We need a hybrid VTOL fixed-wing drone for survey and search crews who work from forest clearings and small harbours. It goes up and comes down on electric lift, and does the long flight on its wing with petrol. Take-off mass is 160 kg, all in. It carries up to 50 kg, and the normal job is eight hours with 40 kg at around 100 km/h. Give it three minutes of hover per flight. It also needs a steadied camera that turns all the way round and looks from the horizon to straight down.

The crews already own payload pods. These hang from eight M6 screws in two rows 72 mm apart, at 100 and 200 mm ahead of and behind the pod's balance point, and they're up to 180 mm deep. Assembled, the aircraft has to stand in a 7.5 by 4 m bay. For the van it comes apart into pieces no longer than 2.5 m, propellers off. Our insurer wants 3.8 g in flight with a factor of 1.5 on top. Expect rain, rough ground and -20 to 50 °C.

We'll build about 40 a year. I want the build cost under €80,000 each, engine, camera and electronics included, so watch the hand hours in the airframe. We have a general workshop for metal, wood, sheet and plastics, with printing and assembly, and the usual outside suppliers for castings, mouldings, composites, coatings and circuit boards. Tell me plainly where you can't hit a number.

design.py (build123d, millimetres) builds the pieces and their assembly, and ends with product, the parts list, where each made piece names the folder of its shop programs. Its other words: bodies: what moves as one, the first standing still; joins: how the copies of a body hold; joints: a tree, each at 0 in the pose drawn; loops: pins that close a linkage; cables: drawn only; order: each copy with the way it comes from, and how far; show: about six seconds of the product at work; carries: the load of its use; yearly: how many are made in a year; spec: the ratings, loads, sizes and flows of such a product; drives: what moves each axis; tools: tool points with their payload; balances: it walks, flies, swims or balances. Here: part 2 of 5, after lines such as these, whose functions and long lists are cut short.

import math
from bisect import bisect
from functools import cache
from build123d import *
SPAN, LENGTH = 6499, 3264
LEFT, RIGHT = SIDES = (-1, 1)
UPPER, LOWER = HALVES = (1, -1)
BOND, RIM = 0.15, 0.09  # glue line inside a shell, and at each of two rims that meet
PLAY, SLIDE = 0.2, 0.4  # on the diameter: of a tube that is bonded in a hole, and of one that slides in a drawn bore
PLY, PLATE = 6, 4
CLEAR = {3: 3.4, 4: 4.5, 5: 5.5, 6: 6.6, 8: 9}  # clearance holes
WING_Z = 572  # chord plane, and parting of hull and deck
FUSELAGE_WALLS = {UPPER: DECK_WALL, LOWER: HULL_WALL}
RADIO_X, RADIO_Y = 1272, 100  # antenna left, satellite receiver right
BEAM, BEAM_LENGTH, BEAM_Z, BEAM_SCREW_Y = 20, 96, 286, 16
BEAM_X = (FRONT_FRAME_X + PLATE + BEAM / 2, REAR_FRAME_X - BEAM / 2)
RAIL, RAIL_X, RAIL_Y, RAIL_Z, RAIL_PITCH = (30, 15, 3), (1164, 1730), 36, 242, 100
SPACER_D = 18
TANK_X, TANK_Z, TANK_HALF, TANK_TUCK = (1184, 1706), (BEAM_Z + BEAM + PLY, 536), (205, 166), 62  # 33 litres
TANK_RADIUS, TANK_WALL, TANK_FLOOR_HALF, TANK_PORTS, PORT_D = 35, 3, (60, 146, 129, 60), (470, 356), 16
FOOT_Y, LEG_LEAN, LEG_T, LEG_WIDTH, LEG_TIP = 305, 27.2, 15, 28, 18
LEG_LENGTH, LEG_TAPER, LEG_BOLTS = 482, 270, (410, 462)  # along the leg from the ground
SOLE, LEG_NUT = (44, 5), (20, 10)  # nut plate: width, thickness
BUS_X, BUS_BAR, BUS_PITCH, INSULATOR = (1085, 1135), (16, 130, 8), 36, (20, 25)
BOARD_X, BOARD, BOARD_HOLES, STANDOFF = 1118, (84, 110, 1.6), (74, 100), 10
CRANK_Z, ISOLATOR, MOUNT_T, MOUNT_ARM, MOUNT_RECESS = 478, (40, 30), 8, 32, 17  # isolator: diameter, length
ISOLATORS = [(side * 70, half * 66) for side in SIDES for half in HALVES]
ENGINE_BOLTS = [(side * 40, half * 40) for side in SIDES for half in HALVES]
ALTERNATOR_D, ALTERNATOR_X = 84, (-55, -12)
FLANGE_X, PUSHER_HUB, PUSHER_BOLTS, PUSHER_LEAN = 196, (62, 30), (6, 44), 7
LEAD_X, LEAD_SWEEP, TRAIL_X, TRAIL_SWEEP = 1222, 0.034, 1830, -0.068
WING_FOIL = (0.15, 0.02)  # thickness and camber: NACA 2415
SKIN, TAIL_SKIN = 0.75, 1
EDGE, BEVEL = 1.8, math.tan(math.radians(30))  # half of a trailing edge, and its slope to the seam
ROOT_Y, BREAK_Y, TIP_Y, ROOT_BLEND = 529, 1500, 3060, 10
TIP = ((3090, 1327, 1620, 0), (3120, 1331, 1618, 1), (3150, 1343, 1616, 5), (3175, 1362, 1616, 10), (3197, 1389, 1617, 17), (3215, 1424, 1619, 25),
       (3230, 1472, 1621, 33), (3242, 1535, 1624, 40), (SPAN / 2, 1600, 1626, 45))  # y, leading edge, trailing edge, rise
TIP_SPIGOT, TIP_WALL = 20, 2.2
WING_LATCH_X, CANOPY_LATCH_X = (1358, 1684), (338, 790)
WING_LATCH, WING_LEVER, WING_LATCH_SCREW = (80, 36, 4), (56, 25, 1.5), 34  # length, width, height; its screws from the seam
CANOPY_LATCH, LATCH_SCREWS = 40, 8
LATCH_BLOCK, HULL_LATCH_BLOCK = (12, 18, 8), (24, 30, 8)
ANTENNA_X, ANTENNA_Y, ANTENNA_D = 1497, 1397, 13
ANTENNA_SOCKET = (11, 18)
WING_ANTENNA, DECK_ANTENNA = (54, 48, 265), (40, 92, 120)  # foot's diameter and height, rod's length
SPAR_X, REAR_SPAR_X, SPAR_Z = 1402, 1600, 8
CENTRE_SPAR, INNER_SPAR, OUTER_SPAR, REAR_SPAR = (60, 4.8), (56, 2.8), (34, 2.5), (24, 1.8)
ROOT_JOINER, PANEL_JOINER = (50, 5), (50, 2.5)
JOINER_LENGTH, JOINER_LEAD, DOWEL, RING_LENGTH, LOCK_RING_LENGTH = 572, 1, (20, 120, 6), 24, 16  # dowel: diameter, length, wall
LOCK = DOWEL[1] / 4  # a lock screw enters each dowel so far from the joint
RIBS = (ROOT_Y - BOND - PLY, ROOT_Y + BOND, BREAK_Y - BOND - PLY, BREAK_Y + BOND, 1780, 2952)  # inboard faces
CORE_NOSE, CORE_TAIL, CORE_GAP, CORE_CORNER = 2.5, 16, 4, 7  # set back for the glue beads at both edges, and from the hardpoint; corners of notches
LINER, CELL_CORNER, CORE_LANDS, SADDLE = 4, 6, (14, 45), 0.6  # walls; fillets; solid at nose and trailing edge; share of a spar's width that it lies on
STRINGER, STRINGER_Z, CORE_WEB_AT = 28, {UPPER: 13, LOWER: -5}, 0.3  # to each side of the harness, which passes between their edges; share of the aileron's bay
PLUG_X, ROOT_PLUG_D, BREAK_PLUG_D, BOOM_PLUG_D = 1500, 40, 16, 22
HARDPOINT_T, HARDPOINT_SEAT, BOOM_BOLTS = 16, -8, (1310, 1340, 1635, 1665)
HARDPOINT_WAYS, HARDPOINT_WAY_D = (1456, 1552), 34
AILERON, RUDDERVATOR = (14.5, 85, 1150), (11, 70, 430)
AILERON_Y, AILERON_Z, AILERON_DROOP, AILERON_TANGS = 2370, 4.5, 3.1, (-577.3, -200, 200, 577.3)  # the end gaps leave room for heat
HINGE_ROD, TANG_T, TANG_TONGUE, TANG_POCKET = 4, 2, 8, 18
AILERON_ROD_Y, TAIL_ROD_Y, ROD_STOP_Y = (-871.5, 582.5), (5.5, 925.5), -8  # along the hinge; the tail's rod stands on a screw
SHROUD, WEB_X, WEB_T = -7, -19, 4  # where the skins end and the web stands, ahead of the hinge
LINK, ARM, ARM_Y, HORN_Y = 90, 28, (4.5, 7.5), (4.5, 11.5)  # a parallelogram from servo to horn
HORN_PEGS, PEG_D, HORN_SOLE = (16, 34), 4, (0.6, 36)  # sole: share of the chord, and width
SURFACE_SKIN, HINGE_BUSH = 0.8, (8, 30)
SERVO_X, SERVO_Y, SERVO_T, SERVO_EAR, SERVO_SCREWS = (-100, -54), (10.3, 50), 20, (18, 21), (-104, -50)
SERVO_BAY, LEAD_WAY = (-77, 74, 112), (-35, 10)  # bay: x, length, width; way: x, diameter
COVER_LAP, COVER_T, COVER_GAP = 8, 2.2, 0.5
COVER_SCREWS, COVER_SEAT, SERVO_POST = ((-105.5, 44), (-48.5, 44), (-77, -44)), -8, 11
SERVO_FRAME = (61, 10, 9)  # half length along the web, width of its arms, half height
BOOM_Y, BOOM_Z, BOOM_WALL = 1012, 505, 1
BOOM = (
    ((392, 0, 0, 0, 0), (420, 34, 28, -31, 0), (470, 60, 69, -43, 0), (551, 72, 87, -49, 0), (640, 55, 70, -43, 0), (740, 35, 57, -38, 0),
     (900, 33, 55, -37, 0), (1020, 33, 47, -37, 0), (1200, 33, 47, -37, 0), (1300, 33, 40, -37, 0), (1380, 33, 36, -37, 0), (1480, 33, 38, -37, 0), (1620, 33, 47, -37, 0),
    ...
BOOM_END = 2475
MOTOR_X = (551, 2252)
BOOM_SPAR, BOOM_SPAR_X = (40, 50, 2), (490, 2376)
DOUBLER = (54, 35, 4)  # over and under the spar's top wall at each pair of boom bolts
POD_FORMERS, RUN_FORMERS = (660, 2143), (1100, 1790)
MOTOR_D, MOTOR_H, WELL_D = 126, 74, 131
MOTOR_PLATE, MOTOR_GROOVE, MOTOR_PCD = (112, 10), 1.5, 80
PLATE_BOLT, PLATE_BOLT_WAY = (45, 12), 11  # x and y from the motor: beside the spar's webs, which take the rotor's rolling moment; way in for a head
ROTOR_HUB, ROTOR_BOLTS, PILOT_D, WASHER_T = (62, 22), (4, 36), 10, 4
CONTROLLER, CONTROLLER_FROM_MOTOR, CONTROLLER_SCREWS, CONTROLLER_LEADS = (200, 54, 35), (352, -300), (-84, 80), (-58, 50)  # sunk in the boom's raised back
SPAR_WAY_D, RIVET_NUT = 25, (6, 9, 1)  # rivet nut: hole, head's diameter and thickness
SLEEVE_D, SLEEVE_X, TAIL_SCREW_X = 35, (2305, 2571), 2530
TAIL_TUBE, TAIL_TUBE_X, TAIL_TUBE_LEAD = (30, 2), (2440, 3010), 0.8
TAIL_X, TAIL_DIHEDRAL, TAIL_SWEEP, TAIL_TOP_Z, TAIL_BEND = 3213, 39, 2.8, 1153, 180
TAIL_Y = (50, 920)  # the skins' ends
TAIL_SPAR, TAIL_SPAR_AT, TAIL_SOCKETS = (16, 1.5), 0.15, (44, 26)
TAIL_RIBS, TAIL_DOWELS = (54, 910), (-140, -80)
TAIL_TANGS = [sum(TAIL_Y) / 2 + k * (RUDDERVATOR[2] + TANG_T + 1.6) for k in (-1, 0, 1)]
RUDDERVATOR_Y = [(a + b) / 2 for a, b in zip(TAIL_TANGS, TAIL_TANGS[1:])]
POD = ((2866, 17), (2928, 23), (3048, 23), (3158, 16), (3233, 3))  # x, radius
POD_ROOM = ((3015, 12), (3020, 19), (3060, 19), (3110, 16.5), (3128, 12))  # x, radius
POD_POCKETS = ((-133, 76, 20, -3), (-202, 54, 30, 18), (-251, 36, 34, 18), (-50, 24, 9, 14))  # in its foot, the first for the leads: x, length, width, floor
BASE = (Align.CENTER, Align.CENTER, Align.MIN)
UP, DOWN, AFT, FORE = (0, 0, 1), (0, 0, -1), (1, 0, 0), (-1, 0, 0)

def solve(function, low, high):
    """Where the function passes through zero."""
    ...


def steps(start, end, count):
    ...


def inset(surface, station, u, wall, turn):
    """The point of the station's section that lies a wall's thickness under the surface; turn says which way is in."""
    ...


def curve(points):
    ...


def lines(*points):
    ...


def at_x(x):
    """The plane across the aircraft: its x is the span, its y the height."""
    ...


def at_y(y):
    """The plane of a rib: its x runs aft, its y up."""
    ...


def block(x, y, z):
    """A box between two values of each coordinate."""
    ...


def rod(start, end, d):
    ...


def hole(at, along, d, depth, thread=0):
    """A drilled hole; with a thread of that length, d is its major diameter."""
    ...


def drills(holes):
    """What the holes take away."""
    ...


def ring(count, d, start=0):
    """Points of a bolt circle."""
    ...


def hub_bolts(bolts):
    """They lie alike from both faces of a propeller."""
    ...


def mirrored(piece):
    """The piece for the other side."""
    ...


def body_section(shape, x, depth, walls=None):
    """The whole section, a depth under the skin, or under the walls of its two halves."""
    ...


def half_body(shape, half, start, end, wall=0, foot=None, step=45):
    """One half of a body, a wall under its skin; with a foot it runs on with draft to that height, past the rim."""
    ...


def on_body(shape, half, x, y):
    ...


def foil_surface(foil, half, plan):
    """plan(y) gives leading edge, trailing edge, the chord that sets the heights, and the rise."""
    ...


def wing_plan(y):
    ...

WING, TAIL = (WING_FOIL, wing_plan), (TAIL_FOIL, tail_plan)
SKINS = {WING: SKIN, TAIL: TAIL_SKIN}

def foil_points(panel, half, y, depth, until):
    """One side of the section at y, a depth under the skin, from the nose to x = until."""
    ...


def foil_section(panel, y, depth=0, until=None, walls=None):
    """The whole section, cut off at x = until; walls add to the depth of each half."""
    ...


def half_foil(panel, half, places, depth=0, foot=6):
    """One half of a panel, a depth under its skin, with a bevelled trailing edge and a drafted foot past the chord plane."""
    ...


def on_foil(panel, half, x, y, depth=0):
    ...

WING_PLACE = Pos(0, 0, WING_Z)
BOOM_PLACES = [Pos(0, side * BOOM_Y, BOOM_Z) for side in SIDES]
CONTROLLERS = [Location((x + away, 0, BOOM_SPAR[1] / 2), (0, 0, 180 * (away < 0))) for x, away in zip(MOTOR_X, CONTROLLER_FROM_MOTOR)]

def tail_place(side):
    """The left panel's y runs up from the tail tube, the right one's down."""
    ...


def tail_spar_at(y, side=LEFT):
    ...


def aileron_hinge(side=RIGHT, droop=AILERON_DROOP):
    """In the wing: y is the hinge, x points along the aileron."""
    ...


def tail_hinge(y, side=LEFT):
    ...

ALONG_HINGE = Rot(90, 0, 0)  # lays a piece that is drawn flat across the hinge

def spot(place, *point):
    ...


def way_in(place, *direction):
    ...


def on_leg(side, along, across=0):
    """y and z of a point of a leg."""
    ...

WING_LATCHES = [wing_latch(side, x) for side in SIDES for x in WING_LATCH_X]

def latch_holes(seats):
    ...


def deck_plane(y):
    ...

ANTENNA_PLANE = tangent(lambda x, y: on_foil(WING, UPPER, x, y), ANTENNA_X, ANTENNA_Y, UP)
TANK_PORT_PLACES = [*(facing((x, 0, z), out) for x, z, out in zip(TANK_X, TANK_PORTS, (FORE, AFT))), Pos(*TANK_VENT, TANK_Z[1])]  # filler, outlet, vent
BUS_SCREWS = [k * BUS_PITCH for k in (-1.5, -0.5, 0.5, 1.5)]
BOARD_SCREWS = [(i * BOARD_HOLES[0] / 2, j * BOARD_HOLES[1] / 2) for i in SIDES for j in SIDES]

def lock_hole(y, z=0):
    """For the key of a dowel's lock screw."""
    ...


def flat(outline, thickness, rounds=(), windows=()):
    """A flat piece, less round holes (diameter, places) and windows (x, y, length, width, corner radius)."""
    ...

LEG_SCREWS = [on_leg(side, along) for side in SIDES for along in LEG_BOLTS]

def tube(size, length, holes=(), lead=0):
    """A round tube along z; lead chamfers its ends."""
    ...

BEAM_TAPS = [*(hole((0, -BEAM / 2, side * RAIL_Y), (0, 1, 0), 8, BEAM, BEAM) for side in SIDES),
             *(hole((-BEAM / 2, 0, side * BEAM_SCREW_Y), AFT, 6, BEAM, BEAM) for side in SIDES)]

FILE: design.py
def make_payload_beam():
    with BuildPart() as beam:
        Box(BEAM, BEAM, BEAM_LENGTH)
        add(drills(BEAM_TAPS), mode=Mode.SUBTRACT)
    return beam.part


RAIL_HOLES = [*(hole((x, 0, 0), UP, CLEAR[8], RAIL[2] + 1) for x in BEAM_X),
              *(hole((SPAR_X + k * RAIL_PITCH, 0, 0), UP, CLEAR[6], RAIL[2] + 1) for k in (-2, -1, 1, 2))]


def make_payload_rail():
    wide, high, wall = RAIL
    with BuildPart() as rail:
        add(block(RAIL_X, (-wide / 2, wide / 2), (0, high)))
        add(block(RAIL_X, (wall - wide / 2, wide / 2 - wall), (wall, high)), mode=Mode.SUBTRACT)
        add(drills(RAIL_HOLES), mode=Mode.SUBTRACT)
    return rail.part


def turned(profile, holes=()):
    """A round piece from its corners (radius, z)."""
    with BuildPart() as piece:
        with BuildSketch(Plane.XZ):
            Polygon(*profile, align=None)
        revolve(axis=Axis.Z)
        if holes:
            add(drills(holes), mode=Mode.SUBTRACT)
    return piece.part


def bush(d, bore, length, lead=0.5):
    """Corners of a bush with both ends chamfered."""
    return [(bore / 2, 0), (d / 2 - lead, 0), (d / 2, lead), (d / 2, length - lead), (d / 2 - lead, length), (bore / 2, length)]


RAIL_SPACER = bush(SPACER_D, CLEAR[8], BEAM_Z - RAIL_Z)


def make_rail_spacer():
    return turned(RAIL_SPACER)


def make_leg():
    length, sole = SOLE
    with BuildPart() as leg:
        with BuildSketch() as outline:
            heel, toe = FOOT_Y - 14, FOOT_Y - 14 + length
            Polygon((heel, sole), (toe, sole), (toe, sole + 8), on_leg(1, 18, LEG_TIP / 2), on_leg(1, LEG_TAPER, LEG_WIDTH / 2), on_leg(1, LEG_LENGTH, LEG_WIDTH / 2),
                    on_leg(1, LEG_LENGTH, -LEG_WIDTH / 2), on_leg(1, LEG_TAPER, -LEG_WIDTH / 2), on_leg(1, 30, -LEG_TIP / 2), align=None)
            fillet(outline.vertices().sort_by(Axis.Y)[-2:], 8)
            fillet(outline.vertices().sort_by_distance(on_leg(1, 18, LEG_TIP / 2))[0], 12)
            with Locations(*LEG_SCREWS[2:]):
                Circle(CLEAR[8] / 2, mode=Mode.SUBTRACT)
        extrude(amount=LEG_T)
    return leg.part


LEG_NUT_TAPS = [hole((y, z, LEG_NUT[1]), DOWN, 8, LEG_NUT[1], LEG_NUT[1]) for y, z in LEG_SCREWS[2:]]


def make_leg_nut_plate():
    with BuildPart() as plate:
        with BuildSketch():
            with Locations(on_leg(1, sum(LEG_BOLTS) / 2)):
                SlotCenterToCenter(LEG_BOLTS[1] - LEG_BOLTS[0], LEG_NUT[0], rotation=90 + LEG_LEAN)
        extrude(amount=LEG_NUT[1])
        add(drills(LEG_NUT_TAPS), mode=Mode.SUBTRACT)
    return plate.part


def tank_section(x, wall=0):
    """Corners of the tank across x: it narrows aft and downward with the hull."""
    half = TANK_HALF[0] + (TANK_HALF[1] - TANK_HALF[0]) * (x - TANK_X[0]) / (TANK_X[1] - TANK_X[0]) - 1.03 * wall
    tuck = TANK_TUCK * wall / (TANK_Z[1] - TANK_Z[0])
    low, high = TANK_Z[0] + wall, TANK_Z[1] - wall
    return [(half - TANK_TUCK + tuck, low), (half - tuck, high), (tuck - half, high), (TANK_TUCK - half - tuck, low)]


def tank_solid(wall=0):
    with BuildPart() as tank:
        for x in (TANK_X[0] + wall, TANK_X[1] - wall):
            with BuildSketch(at_x(x)):
                Polygon(*tank_section(x, wall), align=None)
        loft(ruled=True)
        fillet(tank.edges(), TANK_RADIUS - wall)
    return tank.part


TANK_HOLES = [hole(place.position, way_in(place, *DOWN), PORT_D, TANK_WALL + 2) for place in TANK_PORT_PLACES]


def make_fuel_tank():
    with BuildPart() as tank:
        add(tank_solid())
        add(tank_solid(TANK_WALL), mode=Mode.SUBTRACT)
        add(drills(TANK_HOLES), mode=Mode.SUBTRACT)
    return tank.part


def make_engine_mount():
    with BuildPart() as mount:
        with BuildSketch() as outline:
            RectangleRounded(116, 116, 16)
            for y, z in ISOLATORS:
                with Locations((y / 2, z / 2)):
                    SlotCenterToCenter(math.hypot(y, z), MOUNT_ARM, rotation=math.degrees(math.atan2(z, y)))
            fillet([v for v in outline.vertices() if abs(max(abs(v.X), abs(v.Y)) - 58) < 0.01], 10)
            Circle(ALTERNATOR_D / 2 + 3, mode=Mode.SUBTRACT)
            with Locations(*ISOLATORS, *ENGINE_BOLTS):
                Circle(CLEAR[8] / 2, mode=Mode.SUBTRACT)
        extrude(amount=MOUNT_T)
        with Locations(*[(y, z, MOUNT_T) for y, z in ISOLATORS]):
            Cylinder(MOUNT_RECESS / 2, 2 * (MOUNT_T - PLATE), mode=Mode.SUBTRACT)
    return mount.part


def washer_holes(bolts):
    return [hole((x, y, WASHER_T), DOWN, CLEAR[6], WASHER_T + 1) for x, y in hub_bolts(bolts)]


ROTOR_WASHER, PUSHER_WASHER = (bush(hub[0] - 6, PILOT_D + 0.5, WASHER_T, 0.8) for hub in (ROTOR_HUB, PUSHER_HUB))


def make_rotor_washer():
    return turned(ROTOR_WASHER, washer_holes(ROTOR_BOLTS))


def make_pusher_washer():
    return turned(PUSHER_WASHER, washer_holes(PUSHER_BOLTS))


def latch_block(size):
    with BuildPart() as piece:
        with Locations((0, 0, -size[2])):
            Box(*size, align=BASE)
        chamfer(piece.faces().sort_by(Axis.Z)[-1].edges(), 1.5)
        with Locations((0, -LATCH_SCREWS / 2), (0, LATCH_SCREWS / 2)):
            Hole(1.1)
    return piece.part


def make_latch_block():
    return latch_block(LATCH_BLOCK)


def make_hull_latch_block():
    return latch_block(HULL_LATCH_BLOCK)


def antenna_foot(size, normal):
    """An upright horn whose sole lies on a skin with that normal."""
    (d, high, _), seat, deep = size, (ANTENNA_SOCKET[0] + PLAY) / 2, ANTENNA_SOCKET[1]
    with BuildPart() as foot:
        with BuildSketch(Plane.XZ):
            with BuildLine():
                flank = Spline((d / 2, 6), (0.36 * d, 15), (ANTENNA_D / 2 + 4, 32), (ANTENNA_D / 2 + 1, high), tangents=((-0.3, 1), (-0.03, 1)))
                Polyline(flank @ 1, (seat, high), (seat, high - deep), (3, high - deep), (3, -12), (d / 2, -12), flank @ 0)
            make_face()
        revolve(axis=Axis.Z)
        split(bisect_by=Plane((0, 0, 0), z_dir=normal))
    return foot.part


def make_wing_antenna_foot():
    return antenna_foot(WING_ANTENNA, (ANTENNA_PLANE.z_dir.X, 0, ANTENNA_PLANE.z_dir.Z))


def make_deck_antenna_foot():
    return antenna_foot(DECK_ANTENNA, deck_plane(-RADIO_Y).z_dir)


BUS_TAPS = [hole((0, y, BUS_BAR[2]), DOWN, 6, BUS_BAR[2], BUS_BAR[2]) for y in BUS_SCREWS[1:3]]


def make_bus_bar():
    with BuildPart() as bar:
        with BuildSketch():
            RectangleRounded(*BUS_BAR[:2], 4)
            with Locations(*[(0, y) for y in BUS_SCREWS[::3]]):
                Circle(CLEAR[6] / 2, mode=Mode.SUBTRACT)
        extrude(amount=BUS_BAR[2])
        add(drills(BUS_TAPS), mode=Mode.SUBTRACT)
    return bar.part


def make_servo_supply_board():
    return flat(Face.make_rect(*BOARD[:2]), BOARD[2], [(3.2, BOARD_SCREWS)])


# ---------------------------------------------------------------- wing

def skin(panel, half, start, end, holes=(), cuts=(), until=4000):
    with BuildPart() as piece:
        add(half_foil(panel, half, (start - 5, end + 5)))
        add(block((-1000, until), (start, end), (half * RIM, half * 100)), mode=Mode.INTERSECT)
        add(half_foil(panel, half, (start - 10, end + 10), SKINS[panel], foot=10), mode=Mode.SUBTRACT)
        for outline in cuts:
            extrude(outline, amount=100, both=True, mode=Mode.SUBTRACT)
        if holes:
            add(drills(holes), mode=Mode.SUBTRACT)
    return piece.part


def window(hinge, x, length, width, radius):
    """An opening in a skin, square to a hinge, seen from above."""
    with BuildSketch(Location((hinge.position.X, hinge.position.Y, 0), hinge.orientation)) as opening:
        with Locations((x, 0)):
            RectangleRounded(length, width, radius)
    return opening.sketch


INNER_PANEL, OUTER_PANEL = (ROOT_Y + BOND, BREAK_Y - BOND), (BREAK_Y + BOND, TIP_Y)


def inner_skin_holes(half):
    if half == UPPER:
        return [*latch_holes(WING_PLACE.inverse() * latch for latch, _ in WING_LATCHES[2:]), hole(ANTENNA_PLANE.origin + Vector(0, 0, 2), DOWN, 10, 6)]
    places = [*((x, SPACER_D + 1) for x in BOOM_BOLTS), (PLUG_X, BOOM_PLUG_D + 5)]
    return [hole(on_foil(WING, LOWER, x, BOOM_Y) - Vector(0, 0, 3), UP, d, 8) for x, d in places]


OUTER_SKIN_HOLES = [lock_hole(BREAK_Y + LOCK)]


def outer_skin_cuts(half):
    hinge = aileron_hinge(droop=0)
    return [window(hinge, SHROUD + 75, 150, AILERON[2] + 8, 3.5), *([window(hinge, *SERVO_BAY, 8)] if half == LOWER else [])]


@cache
def make_right_inner_top_skin():
    return skin(WING, UPPER, *INNER_PANEL, inner_skin_holes(UPPER))


@cache
def make_right_inner_bottom_skin():
    return skin(WING, LOWER, *INNER_PANEL, inner_skin_holes(LOWER))


@cache
def make_right_outer_top_skin():
    return skin(WING, UPPER, *OUTER_PANEL, cuts=outer_skin_cuts(UPPER))


@cache
def make_right_outer_bottom_skin():
    return skin(WING, LOWER, *OUTER_PANEL, OUTER_SKIN_HOLES, outer_skin_cuts(LOWER))


def make_left_inner_top_skin():
    return mirrored(make_right_inner_top_skin())


def make_left_inner_bottom_skin():
    return mirrored(make_right_inner_bottom_skin())


def make_left_outer_top_skin():
    return mirrored(make_right_outer_top_skin())


def make_left_outer_bottom_skin():
    return mirrored(make_right_outer_bottom_skin())


def plain_section(foil, lead, trail, rise=0, depth=0, share=1.0):
    """A section between two edges, a depth under its skin, as far as that share of the chord."""
    return foil_section((foil, lambda y: (lead, trail, trail - lead, rise)), 0, depth, lead + share * (trail - lead))


@cache
def make_right_wing_tip():
    rows = [(TIP_Y + BOND, *wing_plan(TIP_Y)[:2], 0), *TIP]
    spigot = SKIN + BOND
    with BuildPart() as tip:
        add(Solid.make_loft([at_y(y) * plain_section(WING_FOIL, *row) for y, *row in rows]))
        add(Solid.make_loft([at_y(y) * foil_section(WING, y, spigot, wing_plan(y)[1] - 40) for y in (TIP_Y - TIP_SPIGOT, TIP_Y + 2)]))
        add(Solid.make_loft([at_y(y) * plain_section(WING_FOIL, *row, TIP_WALL, 0.82) for y, *row in [(TIP_Y + 6, *rows[0][1:]), *rows[1:6]]]), mode=Mode.SUBTRACT)
        add(Solid.make_loft([at_y(y) * foil_section(WING, y, spigot + TIP_WALL + 1, wing_plan(y)[1] - 75) for y in (TIP_Y - TIP_SPIGOT - 1, TIP_Y + 8)]), mode=Mode.SUBTRACT)
    return tip.part


def make_left_wing_tip():
    return mirrored(make_right_wing_tip())


def web_front(y):
    """x of the aileron web's front face at the hinge's height."""
    hinge = aileron_hinge()
    front, along = spot(hinge, WEB_X - WEB_T, 0, 0), way_in(hinge, 0, 1, 0)
    return front.X + (y - front.Y) * along.X / along.Y + (AILERON_Z - front.Z) * math.tan(math.radians(AILERON_DROOP))


def lightening(y, start, end, rim=9):
    """A window in a rib between two values of x."""
    top, bottom = (min(half * on_foil(WING, half, x, y).Z for x in (start + 6, end - 6)) for half in HALVES)
    high = round(top + bottom - 2 * rim)
    return (start + end) / 2, round((top - bottom) / 2), end - start, high, min(high, end - start) / 2 - 1


ROD_WAYS = {3: 14, 4: 5.5}  # rib, diameter


def hinge_x(y):
    """Of the aileron's hinge rod."""
    return aileron_hinge().position.X + TRAIL_SWEEP * (y - AILERON_Y)


def wing_rib(number, spar, plug=0, walls=None):
    """A rib on a main spar of that diameter; a rib at a joint carries a plug."""
    y = RIBS[number] + PLY
    lead, trail = wing_plan(y)[:2]
    outline = Face(foil_section(WING, y, BOND, trail - 45, walls or dict.fromkeys(HALVES, SKIN)))
    rim = 9 if plug != ROOT_PLUG_D else 10 if walls else 7.5
    holes = [(spar + PLAY, [(SPAR_X, SPAR_Z)]), *([(REAR_SPAR[0] + PLAY, [(REAR_SPAR_X, SPAR_Z)])] if RIBS[number] < RIBS[-1] else [])]
    windows = [lightening(y, round(lead) + (30 if plug == ROOT_PLUG_D else 24), SPAR_X - spar / 2 - 12, rim)] if SPAR_X - spar / 2 - lead > 56 else []
    if number in ROD_WAYS:  # the aileron's hinge rod is drawn out this way
        holes.append((ROD_WAYS[number], [(hinge_x(y - PLY / 2), AILERON_Z)]))
    if plug == ROOT_PLUG_D:  # these two are of aluminium: they pass the boom's twist on to the joiner and the dowel
        windows += [lightening(y, start, end, rim) for start, end in ((SPAR_X + 38, PLUG_X - 27), (PLUG_X + 27, REAR_SPAR_X - 19), (REAR_SPAR_X + 19, REAR_SPAR_X + 104))]
    if plug:
        holes.append((plug + PLAY, [(PLUG_X, SPAR_Z)]))
    else:
        windows.append(lightening(y, SPAR_X + spar / 2 + 14, min(REAR_SPAR_X - 26, round(web_front(y)) - 14)))
    return flat(outline, PLY, holes, windows)


def make_stub_rib():
    return wing_rib(0, CENTRE_SPAR[0], ROOT_PLUG_D, FUSELAGE_WALLS)


def make_inner_root_rib():
    return wing_rib(1, INNER_SPAR[0], ROOT_PLUG_D)


def make_inner_end_rib():
    return wing_rib(2, INNER_SPAR[0], BREAK_PLUG_D)


def make_outer_root_rib():
    return wing_rib(3, PANEL_JOINER[0], BREAK_PLUG_D)


def make_outer_middle_rib():
    return wing_rib(4, PANEL_JOINER[0])


def make_outer_end_rib():
    return wing_rib(5, OUTER_SPAR[0])


# ---------------------------------------------------------------- foam cores

def channel(half, width, z, *ends, round_floor=False):
    """A straight way in a core's flat side, through x and y at both ends; z is its floor's height, or that of the tube in it."""
    return {"ends": [(x - width / 2, x + width / 2, y) for x, y in ends], "depth": half * z, "round": round_floor}


def tube_bed(half, d, z, *ends):
    return channel(half, d + 2 * BOND, z, *ends, round_floor=True)


def cells(walls, ends):
    """The hollows between walls, each as x, x and y at both ends; walls(y) gives the middle and the thickness of each."""
    return list(zip(*([(a + s / 2, b - t / 2, y) for (a, s), (b, t) in zip(walls(y), walls(y)[1:])] for y in ends)))


def cell_curve(core, end, under=0, count=10):
    """A cell's floor between its fillets at one end, or the curve so far under it."""
    (front, rear, y), (foil, plan), half, depth = end, core["panel"], core["half"], SKINS[core["panel"]] + BOND + LINER
    surface = foil_surface(foil, half, plan)
    limits = (solve(lambda u: inset(surface, y, u, depth + CELL_CORNER, -half).real - x, 0.12, 1) for x in (front + CELL_CORNER, rear - CELL_CORNER))
    return [inset(surface, y, u, depth + under, -half) for u in steps(*limits, count)]


def cell_section(core, end):
    floor, centres = cell_curve(core, end), cell_curve(core, end, CELL_CORNER)

    def corner(k, way):
        wall = centres[k] + way * CELL_CORNER
        out = (wall + floor[k]) / 2 - centres[k]
        arc = Edge.make_three_point_arc(*[(p.real, p.imag) for p in (wall, centres[k] + CELL_CORNER * out / abs(out), floor[k])])
        return arc, wall, complex(wall.real, -core["half"] * 20)

    (front, *ahead), (rear, *behind) = corner(0, -1), corner(-1, 1)
    return at_y(end[2]) * Wire([front, curve(floor), rear, *lines(*behind, *ahead[::-1])])


def core_top(core, y):
    """The curve of its outer face at y, from the nose to the trailing edge."""
    return foil_points(core["panel"], core["half"], y, SKINS[core["panel"]] + BOND, core["panel"][1](y)[1] - 2)


def core_outline(core):
    """Seen from above, with its notches and holes."""
    ends = core["ends"]
    with BuildSketch() as outline:
        Polygon(*[(core["panel"][1](y)[0] + SKINS[core["panel"]] + CORE_NOSE, y) for y in ends[::-1]], *[(core["rear"](y), y) for y in ends], align=None)
        for place, length, width in core["notches"]:
            with Locations(place):
                RectangleRounded(length, width, CORE_CORNER, mode=Mode.SUBTRACT)
    return outline.sketch


def foam_core(core):
    half, (start, end) = core["half"], core["ends"]
    with BuildPart() as piece:
        add(Solid.make_loft([at_y(y) * Wire([curve(top), *lines(top[-1], top[-1].real - 5j * half, top[0].real - 5j * half, top[0])])
                             for y in (start - 2, end + 2) for top in [core_top(core, y)]], ruled=True))
        with BuildSketch(Plane.XY.offset(half * BOND / 2)):
            add(core_outline(core))
        extrude(amount=60, dir=(0, 0, half), mode=Mode.INTERSECT)
        for cell in core["cells"]:
            add(Solid.make_loft([cell_section(core, end) for end in cell], ruled=True), mode=Mode.SUBTRACT)
        for way in core["channels"]:
            for front, rear, y in way["ends"]:
                with BuildSketch(at_y(y)):
                    with Locations(((front + rear) / 2, half * way["depth"])):
                        if way["round"]:
                            Circle((rear - front) / 2)
                        with Locations((0, -half * 20)):
                            Rectangle(rear - front, 40)
            loft(ruled=True, mode=Mode.SUBTRACT)
    return piece.part


CORE_BAYS = {"root": (RIBS[1] + PLY + BOND, BOOM_Y - HARDPOINT_T / 2 - CORE_GAP), "boom": (BOOM_Y + HARDPOINT_T / 2 + CORE_GAP, RIBS[2] - BOND),
             "joiner": (RIBS[3] + PLY + BOND, RIBS[4] - BOND), "aileron": (RIBS[4] + PLY + BOND, RIBS[5] - BOND)}


def servo_notch(hinge):
    """Room for the servo and its frame."""
    return Location((hinge.position.X, hinge.position.Y, 0), hinge.orientation) * Pos(-60, 0), 112, 2 * SERVO_FRAME[0] + 6


def wing_core(bay, half):
    """What the right wing's core in that bay is made to: its ends, rear edge, notches, cells and channels."""
    start, end = CORE_BAYS[bay]
    past, upper, inner = (start - 8, end + 8), half == UPPER, bay in ("root", "boom")
    spar = INNER_SPAR if inner else PANEL_JOINER if bay == "joiner" else OUTER_SPAR
    stringers = [PLUG_X + k * STRINGER for k in SIDES]

    def rear(y):
        return web_front(y) - (0.1 if upper else 0.8) if bay == "aileron" else wing_plan(y)[1] - CORE_TAIL

    def walls(y):
        ahead = [(wing_plan(y)[0] + CORE_LANDS[0], 0), (SPAR_X, SADDLE * spar[0])]
        if bay == "aileron":
            return [*ahead, (SPAR_X + 8 + CORE_WEB_AT * (web_front(y) - SPAR_X - 8), LINER), (rear(y), 2 * LINER)]
        return [*ahead, *((x, LINER) for x in stringers), (REAR_SPAR_X, SADDLE * REAR_SPAR[0]), (wing_plan(y)[1] - CORE_LANDS[1], 0)]

    channels = [tube_bed(half, spar[0], SPAR_Z, *((SPAR_X, y) for y in past))]
    if bay != "aileron":
        channels.append(tube_bed(half, REAR_SPAR[0], SPAR_Z, *((REAR_SPAR_X, y) for y in past)))
    if inner:
        channels += [channel(half, 10, STRINGER_Z[half], *((x, y) for y in past)) for x in stringers]
    notches = {  # for the blocks under the latches, the antenna's lead, a lock screw and the servo
        ("root", UPPER): [(Pos(x, start), 28, 2 * WING_LATCH_SCREW + 12) for x in WING_LATCH_X],
        ("boom", UPPER): [(Pos(ANTENNA_X, ANTENNA_Y), 18, 18)],
        ("joiner", LOWER): [(Pos(REAR_SPAR_X, BREAK_Y + LOCK), 32, 18)],
        **dict.fromkeys((("aileron", UPPER), ("aileron", LOWER)), [servo_notch(aileron_hinge(droop=0))]),
    }
    return {"panel": WING, "half": half, "ends": (start, end), "rear": rear, "notches": notches.get((bay, half), []), "cells": cells(walls, past), "channels": channels}


@cache
def right_core(bay, half):
    return foam_core(wing_core(bay, half))


def make_right_root_top_core():
    return right_core("root", UPPER)


def make_right_root_bottom_core():
    return right_core("root", LOWER)


def make_right_boom_top_core():
    return right_core("boom", UPPER)


def make_right_boom_bottom_core():
    return right_core("boom", LOWER)


def make_right_joiner_top_core():
    return right_core("joiner", UPPER)


def make_right_joiner_bottom_core():
    return right_core("joiner", LOWER)


def make_right_aileron_top_core():
    return right_core("aileron", UPPER)


def make_right_aileron_bottom_core():
    return right_core("aileron", LOWER)


def make_left_root_top_core():
    return mirrored(right_core("root", UPPER))


def make_left_root_bottom_core():
    return mirrored(right_core("root", LOWER))


def make_left_boom_top_core():
    return mirrored(right_core("boom", UPPER))


def make_left_boom_bottom_core():
    return mirrored(right_core("boom", LOWER))


def make_left_joiner_top_core():
    return mirrored(right_core("joiner", UPPER))


def make_left_joiner_bottom_core():
    return mirrored(right_core("joiner", LOWER))


def make_left_aileron_top_core():
    return mirrored(right_core("aileron", UPPER))


def make_left_aileron_bottom_core():
    return mirrored(right_core("aileron", LOWER))


# ---------------------------------------------------------------- hardpoints, spars and joiners

HARDPOINT_TAPS = [hole((x, HARDPOINT_SEAT, HARDPOINT_T / 2), (0, 1, 0), 8, 21, 17) for x in BOOM_BOLTS]
PLUG_SEAT = 14  # roof of the hardpoint's arch over the boom's socket


def make_boom_hardpoint():
    with BuildPart() as hardpoint:
        with BuildSketch():
            add(Face(foil_section(WING, BOOM_Y + HARDPOINT_T / 2, SKIN + BOND, BOOM_BOLTS[-1] + 16)))
            with Locations((BOOM_BOLTS[1] + 14 - 100, HARDPOINT_SEAT - 30), (BOOM_BOLTS[2] - 14 + 100, HARDPOINT_SEAT - 30)):
                RectangleRounded(200, 60, 4.5, mode=Mode.SUBTRACT)
            with Locations((PLUG_X, PLUG_SEAT - 40)):
                RectangleRounded(BOOM_PLUG_D + 14, 80, 4.5, mode=Mode.SUBTRACT)
            for x, d in ((SPAR_X, INNER_SPAR[0]), (REAR_SPAR_X, REAR_SPAR[0])):
                with Locations((x, SPAR_Z)):
                    Circle((d + PLAY) / 2, mode=Mode.SUBTRACT)
            with Locations(*[(x, SPAR_Z) for x in HARDPOINT_WAYS]):
                Circle(HARDPOINT_WAY_D / 2, mode=Mode.SUBTRACT)
        extrude(amount=HARDPOINT_T, dir=UP)
        add(drills(HARDPOINT_TAPS), mode=Mode.SUBTRACT)
    return hardpoint.part


CENTRE_LENGTH, INNER_LENGTH = 2 * (ROOT_Y - 0.5), BREAK_Y - ROOT_Y - 1
SOCKET_LENGTH = RIBS[4] + PLY - BREAK_Y - 1
OUTER_SPAR_Y = (BREAK_Y + 10, RIBS[-1] + PLY)
RING_Y = (OUTER_SPAR_Y[0], RIBS[4] - RING_LENGTH + PLY)
OUTER_LENGTH = OUTER_SPAR_Y[1] - OUTER_SPAR_Y[0]


def cross_hole(size, z, d, thread=0):
    """Through one wall of a tube, from below."""
    return hole((size[0] / 2, 0, z), FORE, d, size[1] + 2, thread and size[1] + 2)


REAR_SPAR_HOLES = [cross_hole(REAR_SPAR, z, CLEAR[5]) for z in (LOCK - 0.5, CENTRE_LENGTH - LOCK + 0.5)]
DOWEL_SOCKET_HOLES = [cross_hole(REAR_SPAR, LOCK - 1, CLEAR[5])]
DOWEL_HOLES = [cross_hole(DOWEL[::2], DOWEL[1] / 2 + LOCK, 5, True)]


def make_centre_spar():
    return tube(CENTRE_SPAR, CENTRE_LENGTH)


def make_centre_rear_spar():
    return tube(REAR_SPAR, CENTRE_LENGTH, REAR_SPAR_HOLES)


def make_inner_spar():
    return tube(INNER_SPAR, INNER_LENGTH)


def make_inner_rear_spar():
    return tube(REAR_SPAR, INNER_LENGTH)


def make_outer_spar():
    return tube(OUTER_SPAR, OUTER_LENGTH)


def make_dowel_socket():
    return tube(REAR_SPAR, SOCKET_LENGTH, DOWEL_SOCKET_HOLES)


def make_root_joiner():
    return tube(ROOT_JOINER, JOINER_LENGTH, lead=JOINER_LEAD)


def make_panel_joiner():
    return tube(PANEL_JOINER, JOINER_LENGTH, lead=JOINER_LEAD)


def inside(size):
    """The diameter of what is bonded into a drawn tube."""
    return size[0] - 2 * size[1] - 1.5 * PLAY


def lock_ring(size, bore):
    """Corners and tapped hole of the ring that takes a lock screw inside a thin tube."""
    return bush(inside(size), bore, LOCK_RING_LENGTH), [cross_hole((inside(size), (inside(size) - bore) / 2), LOCK_RING_LENGTH / 2, 5, True)]


DOWEL_BORE = DOWEL[0] / 2 - DOWEL[2]

WING_DOWEL = [(DOWEL_BORE, 0), (DOWEL[0] / 2 - 2, 0), (DOWEL[0] / 2, 6), (DOWEL[0] / 2, DOWEL[1] - 6), (DOWEL[0] / 2 - 2, DOWEL[1]), (DOWEL_BORE, DOWEL[1])]
SPAR_RING = bush(inside(PANEL_JOINER), OUTER_SPAR[0] + PLAY, RING_LENGTH)
TAIL_LOCK_BORE = 12
TAIL_LOCK_RING = lock_ring(TAIL_TUBE, TAIL_LOCK_BORE)


def make_wing_dowel():
    return turned(WING_DOWEL, DOWEL_HOLES)


def make_spar_ring():
    return turned(SPAR_RING)


def make_tail_lock_ring():
    return turned(*TAIL_LOCK_RING)


# ---------------------------------------------------------------- control surfaces and their drives

def flank_angle(size):
    return math.asin((size[0] - EDGE) / size[1])


def flank(size):
    """In the hinge's place: the plane of a surface's lower flank, x aft along it, z outward."""
    a = flank_angle(size)
    return Plane(Vector(math.sin(a), 0, -math.cos(a)) * size[0], x_dir=(math.cos(a), 0, math.sin(a)), z_dir=(math.sin(a), 0, -math.cos(a)))


def surface_wrap(size, depth):
    """The section's edges a depth under the skin, a round nose and two flat flanks, and the upper flank's end."""
    radius, chord, _ = size
    outward = complex(math.sin(flank_angle(size)), math.cos(flank_angle(size)))
    nose, end = (radius - depth) * outward, chord + (EDGE - depth) * outward
    arc = Edge.make_three_point_arc((nose.real, nose.imag), (depth - radius, 0), (nose.real, -nose.imag))
    return [*lines(end, nose), arc, *lines(nose.conjugate(), end.conjugate())], end


def surface_profile(size):
    edges, end = surface_wrap(size, SURFACE_SKIN + BOND)
    with BuildSketch() as profile:
        add(Face(Wire(edges + lines(end.conjugate(), end))))
        Circle(HINGE_BUSH[0] / 2 + 0.1, mode=Mode.SUBTRACT)
    return profile.sketch


def surface_holes(size):
    """For the horn's pegs, and for the tangs between the ends."""
    seat = ALONG_HINGE.inverse() * flank(size).location
    pegs = [hole(spot(seat, x, -sum(HORN_Y) / 2, 0), way_in(seat, *DOWN), PEG_D + PLAY, 3.5) for x in HORN_PEGS]
    return pegs + ([hole((-size[0], 0, y), AFT, TANG_POCKET, size[0] + 7) for y in AILERON_TANGS[1:3]] if size == AILERON else [])


def control_surface(size):
    """One sheet, wrapped round the nose; its two edges are bonded to the core between them."""
    (outer, a), (inner, b) = (surface_wrap(size, depth) for depth in (0, SURFACE_SKIN))
    with BuildPart() as piece:
        with BuildSketch():
            add(Face(Wire([*outer, *inner, *lines(a, b), *lines(a.conjugate(), b.conjugate())])))
        extrude(amount=size[2] / 2, both=True)
        add(drills(surface_holes(size)), mode=Mode.SUBTRACT)
    return piece.part


def surface_core(size):
    with BuildPart() as piece:
        extrude(surface_profile(size), amount=size[2] / 2, both=True)
        add(drills(surface_holes(size)), mode=Mode.SUBTRACT)
    return piece.part


def make_aileron():
    return control_surface(AILERON)


def make_ruddervator():
    return control_surface(RUDDERVATOR)


def make_aileron_core():
    return surface_core(AILERON)


def make_ruddervator_core():
    return surface_core(RUDDERVATOR)


def make_hinge_bush():
    return tube((HINGE_BUSH[0], (HINGE_BUSH[0] - HINGE_ROD - PLAY) / 2), HINGE_BUSH[1])


def horn(size):
    """Its sole spreads the servo's pull over the core."""
    sole, length = flank(size).offset(0.15), HORN_SOLE[0] * size[1] + 2
    roots = [sole.from_local_coords((x, 0, 1)) for x in (1, length - 2)]
    with BuildPart() as piece:
        with BuildSketch(sole):
            with Locations((length / 2, -sum(HORN_Y) / 2)):
                RectangleRounded(length, HORN_SOLE[1], 4)
        extrude(amount=2)
        with BuildSketch(at_y(HORN_Y[1])):
            Polygon(*[(p.X, p.Z) for p in roots], (2.5, -ARM - 4.9), (-4.5, -ARM + 3.1), align=None)
            with Locations((0, -ARM)):
                Circle(5.5)
                Circle(1.6, mode=Mode.SUBTRACT)
        extrude(amount=HORN_Y[1] - HORN_Y[0], dir=(0, -1, 0))
        with BuildSketch(sole):
            with Locations(*[(x, -sum(HORN_Y) / 2) for x in HORN_PEGS]):
                Circle(PEG_D / 2 - 0.1)
        extrude(amount=-3)
    return piece.part


def make_aileron_horn():
    return horn(AILERON)


def make_ruddervator_horn():
    return horn(RUDDERVATOR)


TANG_REAM = [hole((0, 0, TANG_T), DOWN, HINGE_ROD + 0.05, TANG_T + 1)]


def make_hinge_tang():
    with BuildPart() as tang:
        with BuildSketch():
            Circle(5)
            for start, end, high in ((WEB_X, 0, 7), (WEB_X, WEB_X + 3, 16), (WEB_X - WEB_T - 3, WEB_X, TANG_TONGUE)):
                with Locations(((start + end) / 2, 0)):
                    Rectangle(end - start, high)
        extrude(amount=TANG_T)
        add(drills(TANG_REAM), mode=Mode.SUBTRACT)
    return tang.part


AILERON_ROD, TAIL_ROD = (end - start for start, end in (AILERON_ROD_Y, TAIL_ROD_Y))


def hinge_rod(length):
    with BuildPart() as piece:
        Cylinder(HINGE_ROD / 2, length)
    return piece.part


def make_aileron_hinge_rod():
    return hinge_rod(AILERON_ROD)


def make_tail_hinge_rod():
    return hinge_rod(TAIL_ROD)


def web(panel, hinge, ends, tangs):
    """The spar that closes a panel ahead of its surfaces: x runs along the hinge, with a slot for each tang."""
    edges = []
    for half in HALVES:
        places = [spot(hinge, WEB_X, y, half * 14) for y in steps(*ends, 6)]
        heights = [(hinge.inverse() * Pos(on_foil(panel, half, p.X, p.Y, SKINS[panel] + BOND))).position.Z for p in places]
        edges.append([complex(y, z) for y, z in zip(steps(*ends, 6), heights)])
    top, bottom = edges
    outline = Wire([curve(top), *lines(top[-1], bottom[-1]), curve(bottom[::-1]), *lines(bottom[0], top[0])])
    slots = [(y + (0 if min(abs(y - end) for end in ends) > 4 else math.copysign(0.9, y - sum(ends) / 2)), 0, TANG_T + 2, TANG_TONGUE + 0.3, 0.4) for y in tangs]
    return flat(outline, WEB_T, windows=slots)


def make_aileron_web():
    return web(WING, aileron_hinge(), (-AILERON[2] / 2 - 7, AILERON[2] / 2 + 7), AILERON_TANGS)


def make_tail_web():
    return web(TAIL, tail_hinge(0), TAIL_Y, TAIL_TANGS)


def make_servo_frame():
    """Bonded to the web; the cover, which carries the servo, is screwed up against its three tabs."""
    (end, arm, high), foot = SERVO_FRAME, WEB_X - WEB_T - 0.1
    with BuildPart() as frame:
        add(block((foot - 6, foot), (-end, end), (-high, high)))
        for x, y in COVER_SCREWS:
            side = math.copysign(1, y)
            add(block((x - SERVO_POST / 2 + 0.5, foot), (side * (end - arm), side * end), (-high, high)))
            add(block((x - SERVO_POST / 2 + 0.5, x + SERVO_POST / 2 - 0.5), (y - 6 * side, side * end), (0, high)))
        add(drills(hole((x, y, 0), UP, 2.2, high + 1) for x, y in COVER_SCREWS), mode=Mode.SUBTRACT)
        add(rod((LEAD_WAY[0], -end, 0), (LEAD_WAY[0], end, 0), LEAD_WAY[1]), mode=Mode.SUBTRACT)
    return frame.part


def servo_cover(panel, hinge, droop=0, hand=1):
    """A hatch over a servo's bay, with a blister that is open to the rear and two posts for the servo's ears; hand -1 suits it for mirroring."""
    x, length, width = SERVO_BAY
    y, rear, seat = hinge.position.Y, x + length / 2 + COVER_LAP, hinge * Rot(0, droop, 0)
    posts = [(SERVO_X[0] - SERVO_POST, SERVO_X[0] - 0.3), (SERVO_X[1] + 0.3, SERVO_X[1] + SERVO_POST)]
    across, floor, boss = (hand * SERVO_EAR[1], hand * SERVO_Y[1]), -SERVO_T / 2 - 0.3, Vector(COVER_SCREWS[2][0], hand * COVER_SCREWS[2][1])

    def blister(wall):
        front = x - length / 2
        rows = ((front - 6 + wall, 16, 24), (front - 1 + wall / 2, 18, 35), (front + 10, 19, 39), (x + 10, 19, 39), (rear - 1 + 2 * wall, 17, 37))
        return seat * Solid.make_loft([at_x(at) * Pos(0, -8) * half_oval(wide - wall, deep - 8 - wall) for at, wide, deep in rows], ruled=True)

    def outside(gap, reach):
        return half_foil(panel, LOWER, (y - reach, y + reach), -gap, foot=reach / 10)

    with BuildPart() as cover:
        extrude(window(hinge, x, length + 2 * COVER_LAP, width + 2 * COVER_LAP, 8 + COVER_LAP), amount=60, dir=DOWN)
        add(outside(COVER_GAP + COVER_T, 90), mode=Mode.INTERSECT)
        add(blister(0))
        add(blister(COVER_T), mode=Mode.SUBTRACT)
        add(outside(COVER_GAP, 100), mode=Mode.SUBTRACT)
        for foot in (block((posts[0][0], posts[1][1]), across, (-60, floor)), rod(boss + (0, 0, -60), boss + (0, 0, floor), SERVO_POST)):
            add(seat * foot & outside(COVER_GAP + COVER_T / 2, 110))
        add([seat * block(post, across, (floor, 0)) for post in posts] + [seat * rod(boss + (0, 0, floor), boss, SERVO_POST)])
        add([seat * block(post, (across[0], across[0] + hand * 14), (0, 8)) for post in posts])
        holes = [*(hole((at, across[0], 0), (0, hand, 0), 2.2, 12) for at in SERVO_SCREWS),
                 *(hole((at, hand * aside, z), DOWN, d, 40) for at, aside in COVER_SCREWS for z, d in ((0, 3.2), (COVER_SEAT - 0.5, 6.2)))]
        add([seat * cut for cut in drills(holes)], mode=Mode.SUBTRACT)
    return cover.part


def half_oval(wide, deep):
    """A full half oval under the x axis."""
    points = [complex(wide * math.copysign(abs(math.cos(a)) ** 0.5, math.cos(a)) if k != 6 else 0, -deep * abs(math.sin(a)) ** 0.5) for k, a in enumerate(steps(0, math.pi, 12))]
    points[0], points[-1] = complex(wide, 0), complex(-wide, 0)
    return Wire([curve(points), *lines(points[-1], points[0])])


def make_right_aileron_servo_cover():
    return servo_cover(WING, aileron_hinge(droop=0), AILERON_DROOP)


def make_left_aileron_servo_cover():
    return mirrored(servo_cover(WING, aileron_hinge(droop=0), AILERON_DROOP, -1))


def make_left_low_servo_cover():
    return servo_cover(TAIL, tail_hinge(RUDDERVATOR_Y[0]))


def make_left_high_servo_cover():
    return servo_cover(TAIL, tail_hinge(RUDDERVATOR_Y[1]))


def make_right_low_servo_cover():
    return mirrored(servo_cover(TAIL, tail_hinge(RUDDERVATOR_Y[0]), hand=-1))


def make_right_high_servo_cover():
    return mirrored(servo_cover(TAIL, tail_hinge(RUDDERVATOR_Y[1]), hand=-1))


# ---------------------------------------------------------------- booms

PLATE_PATTERN = [(i * PLATE_BOLT[0], j * PLATE_BOLT[1]) for i in SIDES for j in SIDES]
PLATE_BOLTS = [(motor + x, y) for motor in MOTOR_X for x, y in PLATE_PATTERN]
DOUBLER_X = [(a + b) / 2 for a, b in (BOOM_BOLTS[:2], BOOM_BOLTS[2:])]
SPAR_WAYS = [*MOTOR_X, *(spot(place, x, 0, 0).X for place in CONTROLLERS for x in CONTROLLER_LEADS)]
RIVET_NUTS = [spot(place, x, 0, 0).X for place in CONTROLLERS for x in CONTROLLER_SCREWS]


def boom_shell_holes(half):
    top = [*((x, 0, SPACER_D + 1) for x in BOOM_BOLTS), (PLUG_X, 0, BOOM_PLUG_D + 5)]
    bottom = [*((x, 0, 15) for x in BOOM_BOLTS), *((x, y, PLATE_BOLT_WAY + 1) for x, y in PLATE_BOLTS)]
    return [hole(on_body(BOOM, half, x, y) + Vector(0, 0, 2 * half), (0, 0, -half), d, 9) for x, y, d in (top if half == UPPER else bottom)]


def boom_openings():
    """Motor wells and the controllers' openings, seen from above."""
    with BuildSketch() as openings:
        with Locations(*[(x, 0) for x in MOTOR_X]):
            Circle(WELL_D / 2)
        with Locations(*[(place.position.X, 0) for place in CONTROLLERS]):
            RectangleRounded(CONTROLLER[0] + 2, CONTROLLER[1] + 2, 7)
    return openings.sketch


def boom_shell(half):
    nose = BOOM[0][0][0]
    with BuildPart() as shell:
        add(half_body(BOOM, half, nose + 0.2, BOOM_END + 5, foot=-half * 20, step=30))
        add(block((0, BOOM_END), (-100, 100), (half * RIM, half * 100)), mode=Mode.INTERSECT)
        add(half_body(BOOM, half, nose + 0.2 + BOOM_WALL, BOOM_END + 10, BOOM_WALL, foot=-half * 24, step=30), mode=Mode.SUBTRACT)
        if half == UPPER:
            extrude(boom_openings(), amount=100, mode=Mode.SUBTRACT)
        add(drills(boom_shell_holes(half)), mode=Mode.SUBTRACT)
    return shell.part


def make_boom_top_shell():
    return boom_shell(UPPER)


def make_boom_bottom_shell():
    return boom_shell(LOWER)


def boom_spar_holes():
    _, high, wall = BOOM_SPAR
    top = [*((x, 0, CLEAR[8]) for x in BOOM_BOLTS), *((x, y, CLEAR[6]) for x, y in PLATE_BOLTS), (PLUG_X, 0, BOOM_PLUG_D + PLAY),
           *((x, 0, SPAR_WAY_D) for x in SPAR_WAYS), *((x, 0, RIVET_NUT[0]) for x in RIVET_NUTS)]
    bottom = [*((x, 0, 15) for x in BOOM_BOLTS), *((x, y, PLATE_BOLT_WAY) for x, y in PLATE_BOLTS)]  # for the screws' heads and the key
    return [*(hole((x, y, high / 2), DOWN, d, wall + 2) for x, y, d in top), *(hole((x, y, -high / 2), UP, d, wall + 2) for x, y, d in bottom)]


def make_boom_spar():
    wide, high, wall = BOOM_SPAR
    with BuildPart() as spar:
        with BuildSketch(at_x(BOOM_SPAR_X[0])):
            Rectangle(wide, high)
            Rectangle(wide - 2 * wall, high - 2 * wall, mode=Mode.SUBTRACT)
        extrude(amount=BOOM_SPAR_X[1] - BOOM_SPAR_X[0])
        add(drills(boom_spar_holes()), mode=Mode.SUBTRACT)
    return spar.part


DOUBLER_Z = (BOOM_SPAR[1] / 2 - BOOM_SPAR[2] - DOUBLER[2], BOOM_SPAR[1] / 2)  # undersides


def make_boom_doubler():
    """It spreads the load of two boom bolts from web to web; pins through its holes locate it while the epoxy cures."""
    length, wide, thick = DOUBLER
    with BuildPart() as doubler:
        with BuildSketch():
            RectangleRounded(length, wide, 4)
            with Locations(*[(x - DOUBLER_X[0], 0) for x in BOOM_BOLTS[:2]]):
                Circle(CLEAR[8] / 2, mode=Mode.SUBTRACT)
        extrude(amount=thick)
    return doubler.part


SPAR_WINDOW = (BOOM_SPAR[0] + 0.3, BOOM_SPAR[1] + 0.3)


def pod_former(x):
    """Its edge follows the pod's taper."""
    with BuildPart() as former:
        add(Solid.make_loft([at_x(x + k * PLY / 2) * body_section(BOOM, x + k * PLY / 2, BOOM_WALL + BOND) for k in SIDES], ruled=True))
        Box(2 * LENGTH, *SPAR_WINDOW, mode=Mode.SUBTRACT)
    return former.part


def make_front_pod_former():
    return pod_former(POD_FORMERS[0])


def make_rear_pod_former():
    return pod_former(POD_FORMERS[1])


def make_run_former():
    return flat(body_section(BOOM, RUN_FORMERS[0], BOOM_WALL + BOND), PLY, windows=[(0, 0, *SPAR_WINDOW, 0.2)])


MOTOR_PLATE_TAPS = [hole((x, y, MOTOR_PLATE[1] - MOTOR_GROOVE), DOWN, 6, MOTOR_PLATE[1] - MOTOR_GROOVE, MOTOR_PLATE[1] - MOTOR_GROOVE) for x, y in PLATE_PATTERN]


def make_motor_plate():  # drawn with its groove upward
    d, thick = MOTOR_PLATE
    with BuildPart() as plate:
        with BuildSketch():
            RectangleRounded(d, 76, 20)
            Circle(SPAR_WAY_D / 2 + 3, mode=Mode.SUBTRACT)
            with Locations(*ring(4, MOTOR_PCD, 45)):
                Circle(CLEAR[6] / 2, mode=Mode.SUBTRACT)
        extrude(amount=thick)
        with Locations((0, 0, thick)):  # it straddles the spar
            Box(2 * d, BOOM_SPAR[0] + 0.3, 2 * MOTOR_GROOVE, mode=Mode.SUBTRACT)
        add(drills(MOTOR_PLATE_TAPS), mode=Mode.SUBTRACT)
    return plate.part


BOOM_SPACER = bush(SPACER_D, CLEAR[8], WING_Z + HARDPOINT_SEAT - BOOM_Z - DOUBLER_Z[1] - DOUBLER[2])
SLEEVE_FIT = BOOM_SPAR_X[1] - SLEEVE_X[0]  # so far it is turned down to enter the spar
TAIL_SLEEVE = [*bush(SLEEVE_D - PLAY, TAIL_TUBE[0] + SLIDE, SLEEVE_FIT + 1)[:4], (SLEEVE_D / 2, SLEEVE_FIT + 0.6), *bush(SLEEVE_D, TAIL_TUBE[0] + SLIDE, SLEEVE_X[1] - SLEEVE_X[0])[3:]]
SLEEVE_HOLES = [cross_hole((SLEEVE_D, SLEEVE_D / 2 - TAIL_SLEEVE[0][0]), TAIL_SCREW_X - SLEEVE_X[0], CLEAR[5])]
TAIL_TUBE_HOLES = [cross_hole(TAIL_TUBE, TAIL_SCREW_X - TAIL_TUBE_X[0], CLEAR[5])]


def make_boom_spacer():
    return turned(BOOM_SPACER)


def make_tail_sleeve():
    return turned(TAIL_SLEEVE, SLEEVE_HOLES)


def make_sleeve_saddle():
    """One over and one under the tail sleeve fill the spar's end."""
    half_wide, half_high = (size / 2 - BOOM_SPAR[2] - BOND for size in BOOM_SPAR[:2])
    with BuildPart() as saddle:
        add(block((SLEEVE_X[0], BOOM_SPAR_X[1]), (-half_wide, half_wide), (8, half_high)))
        add(rod((SLEEVE_X[0], 0, 0), (BOOM_SPAR_X[1], 0, 0), SLEEVE_D + PLAY / 2), mode=Mode.SUBTRACT)
    return saddle.part


def make_tail_tube():
    return tube(TAIL_TUBE, TAIL_TUBE_X[1] - TAIL_TUBE_X[0], TAIL_TUBE_HOLES, TAIL_TUBE_LEAD)


# ---------------------------------------------------------------- tail

TAIL_EDGE = SHROUD - RUDDERVATOR[1]
TAIL_SPAR_ENDS = (TAIL_Y[0] - TAIL_SOCKETS[0] + 1, TAIL_Y[1] + TAIL_SOCKETS[1] - 1)
TAIL_SPAR_LENGTH = round((tail_spar_at(TAIL_SPAR_ENDS[1]) - tail_spar_at(TAIL_SPAR_ENDS[0])).length)
TAIL_LEAD_X = LEAD_WAY[0] - RUDDERVATOR[1]


def tail_skin_cuts():
    return [window(tail_hinge(y), *SERVO_BAY, 8) for y in RUDDERVATOR_Y]


@cache
def make_left_tail_outer_skin():
    return skin(TAIL, UPPER, *TAIL_Y, until=TAIL_EDGE)


@cache
def make_left_tail_inner_skin():
    return skin(TAIL, LOWER, *TAIL_Y, cuts=tail_skin_cuts(), until=TAIL_EDGE)


def make_right_tail_outer_skin():
    return mirrored(make_left_tail_outer_skin())


def make_right_tail_inner_skin():
    return mirrored(make_left_tail_inner_skin())


def tail_rib(number):
    y, until = TAIL_RIBS[number], WEB_X - WEB_T - RUDDERVATOR[1] - 0.1
    spar = tail_spar_at(y + PLY / 2).X
    span = TAIL_LEAD_X - spar - 36
    seat = (spar, 0, TAIL_SPAR[0] + 1.2, TAIL_SPAR[0] + PLAY, TAIL_SPAR[0] / 2)  # oblong, as the spar passes at a slant
    windows = [(spar + 20 + span / 2, 0, span, 14, 6)] if span > 40 else []
    return flat(foil_section(TAIL, y + PLY, TAIL_SKIN + BOND, until), PLY, [(10, [(TAIL_LEAD_X, 0)])], [seat, *windows])


def make_tail_root_rib():
    return tail_rib(0)


def make_tail_top_rib():
    return tail_rib(1)


def tail_core(half):
    """What a half of the left panel's core is made to; turned over, it is the other half in the right panel."""
    ends = (TAIL_RIBS[0] + PLY + BOND, TAIL_RIBS[1] - BOND)
    past = (ends[0] - 8, ends[1] + 8)
    rear = WEB_X - WEB_T - RUDDERVATOR[1] - BOND

    def walls(y):
        spar = tail_spar_at(y).X
        return [(spar, TAIL_SPAR[0] + 2 * LINER), ((spar + rear) / 2, LINER), (rear, 2 * LINER)]

    return {"panel": TAIL, "half": half, "ends": ends, "rear": lambda y: rear, "notches": [servo_notch(tail_hinge(y)) for y in RUDDERVATOR_Y], "cells": cells(walls, past),
            "channels": [tube_bed(half, TAIL_SPAR[0] + 0.2, 0, *((tail_spar_at(y).X, y) for y in past))]}


def make_tail_core_a():
    return foam_core(tail_core(UPPER))


def make_tail_core_b():
    return foam_core(tail_core(LOWER))


def make_tail_spar():
    return tube(TAIL_SPAR, TAIL_SPAR_LENGTH)


def spar_socket(start, end):
    return rod(tail_spar_at(start), tail_spar_at(end), TAIL_SPAR[0] + 0.4)


def on_hinge(start, end, d):
    return tail_hinge(0) * rod((0, start, 0), (0, end, 0), d)


@cache
def make_left_tail_pod():
    """On the tail tube's axis, with the foot of the panel."""
    panel, top = BOOM_PLACES[0].inverse() * tail_place(LEFT), TAIL_Y[0] - BOND
    root = Rot(TAIL_DIHEDRAL, 0, 0) * Plane.XZ.location
    with BuildPart() as pod:
        with BuildSketch():
            with BuildLine():
                Spline(*POD)
                Polyline(POD[-1], (POD[-1][0], 0), (POD[0][0], 0), POD[0])
            make_face()
        revolve(axis=Axis.X)
        add(Solid.make_loft([root * plain_section((0.11, 0), POD[0][0] + 6, TAIL_X), panel * (at_y(top) * foil_section(TAIL, top))], ruled=True))
        add(rod((POD[0][0] - 1, 0, 0), (TAIL_TUBE_X[1], 0, 0), TAIL_TUBE[0] + 0.3), mode=Mode.SUBTRACT)
        with BuildSketch():  # hollow behind the tube's stop
            Polygon((TAIL_TUBE_X[1], 0), (TAIL_TUBE_X[1], 12), *POD_ROOM, (POD_ROOM[-1][0], 0), align=None)
        revolve(axis=Axis.X, mode=Mode.SUBTRACT)
        add(panel * spar_socket(top - TAIL_SOCKETS[0], top + 3), mode=Mode.SUBTRACT)
        add([panel * on_hinge(*way) for way in ((-30, ROD_STOP_Y, 11.5), (ROD_STOP_Y, TAIL_ROD_Y[0], 4.3), (TAIL_ROD_Y[0], top + 3, 5))], mode=Mode.SUBTRACT)  # the hinge rod's way
        for x, length, wide, floor in POD_POCKETS:
            with BuildSketch(Plane(panel * at_y(top + 1).location)):
                with Locations((x, 0)):
                    RectangleRounded(length, wide, min(wide / 2 - 1, 6))
            extrude(amount=top + 1 - floor, mode=Mode.SUBTRACT)
    return pod.part


def make_right_tail_pod():
    return mirrored(make_left_tail_pod())
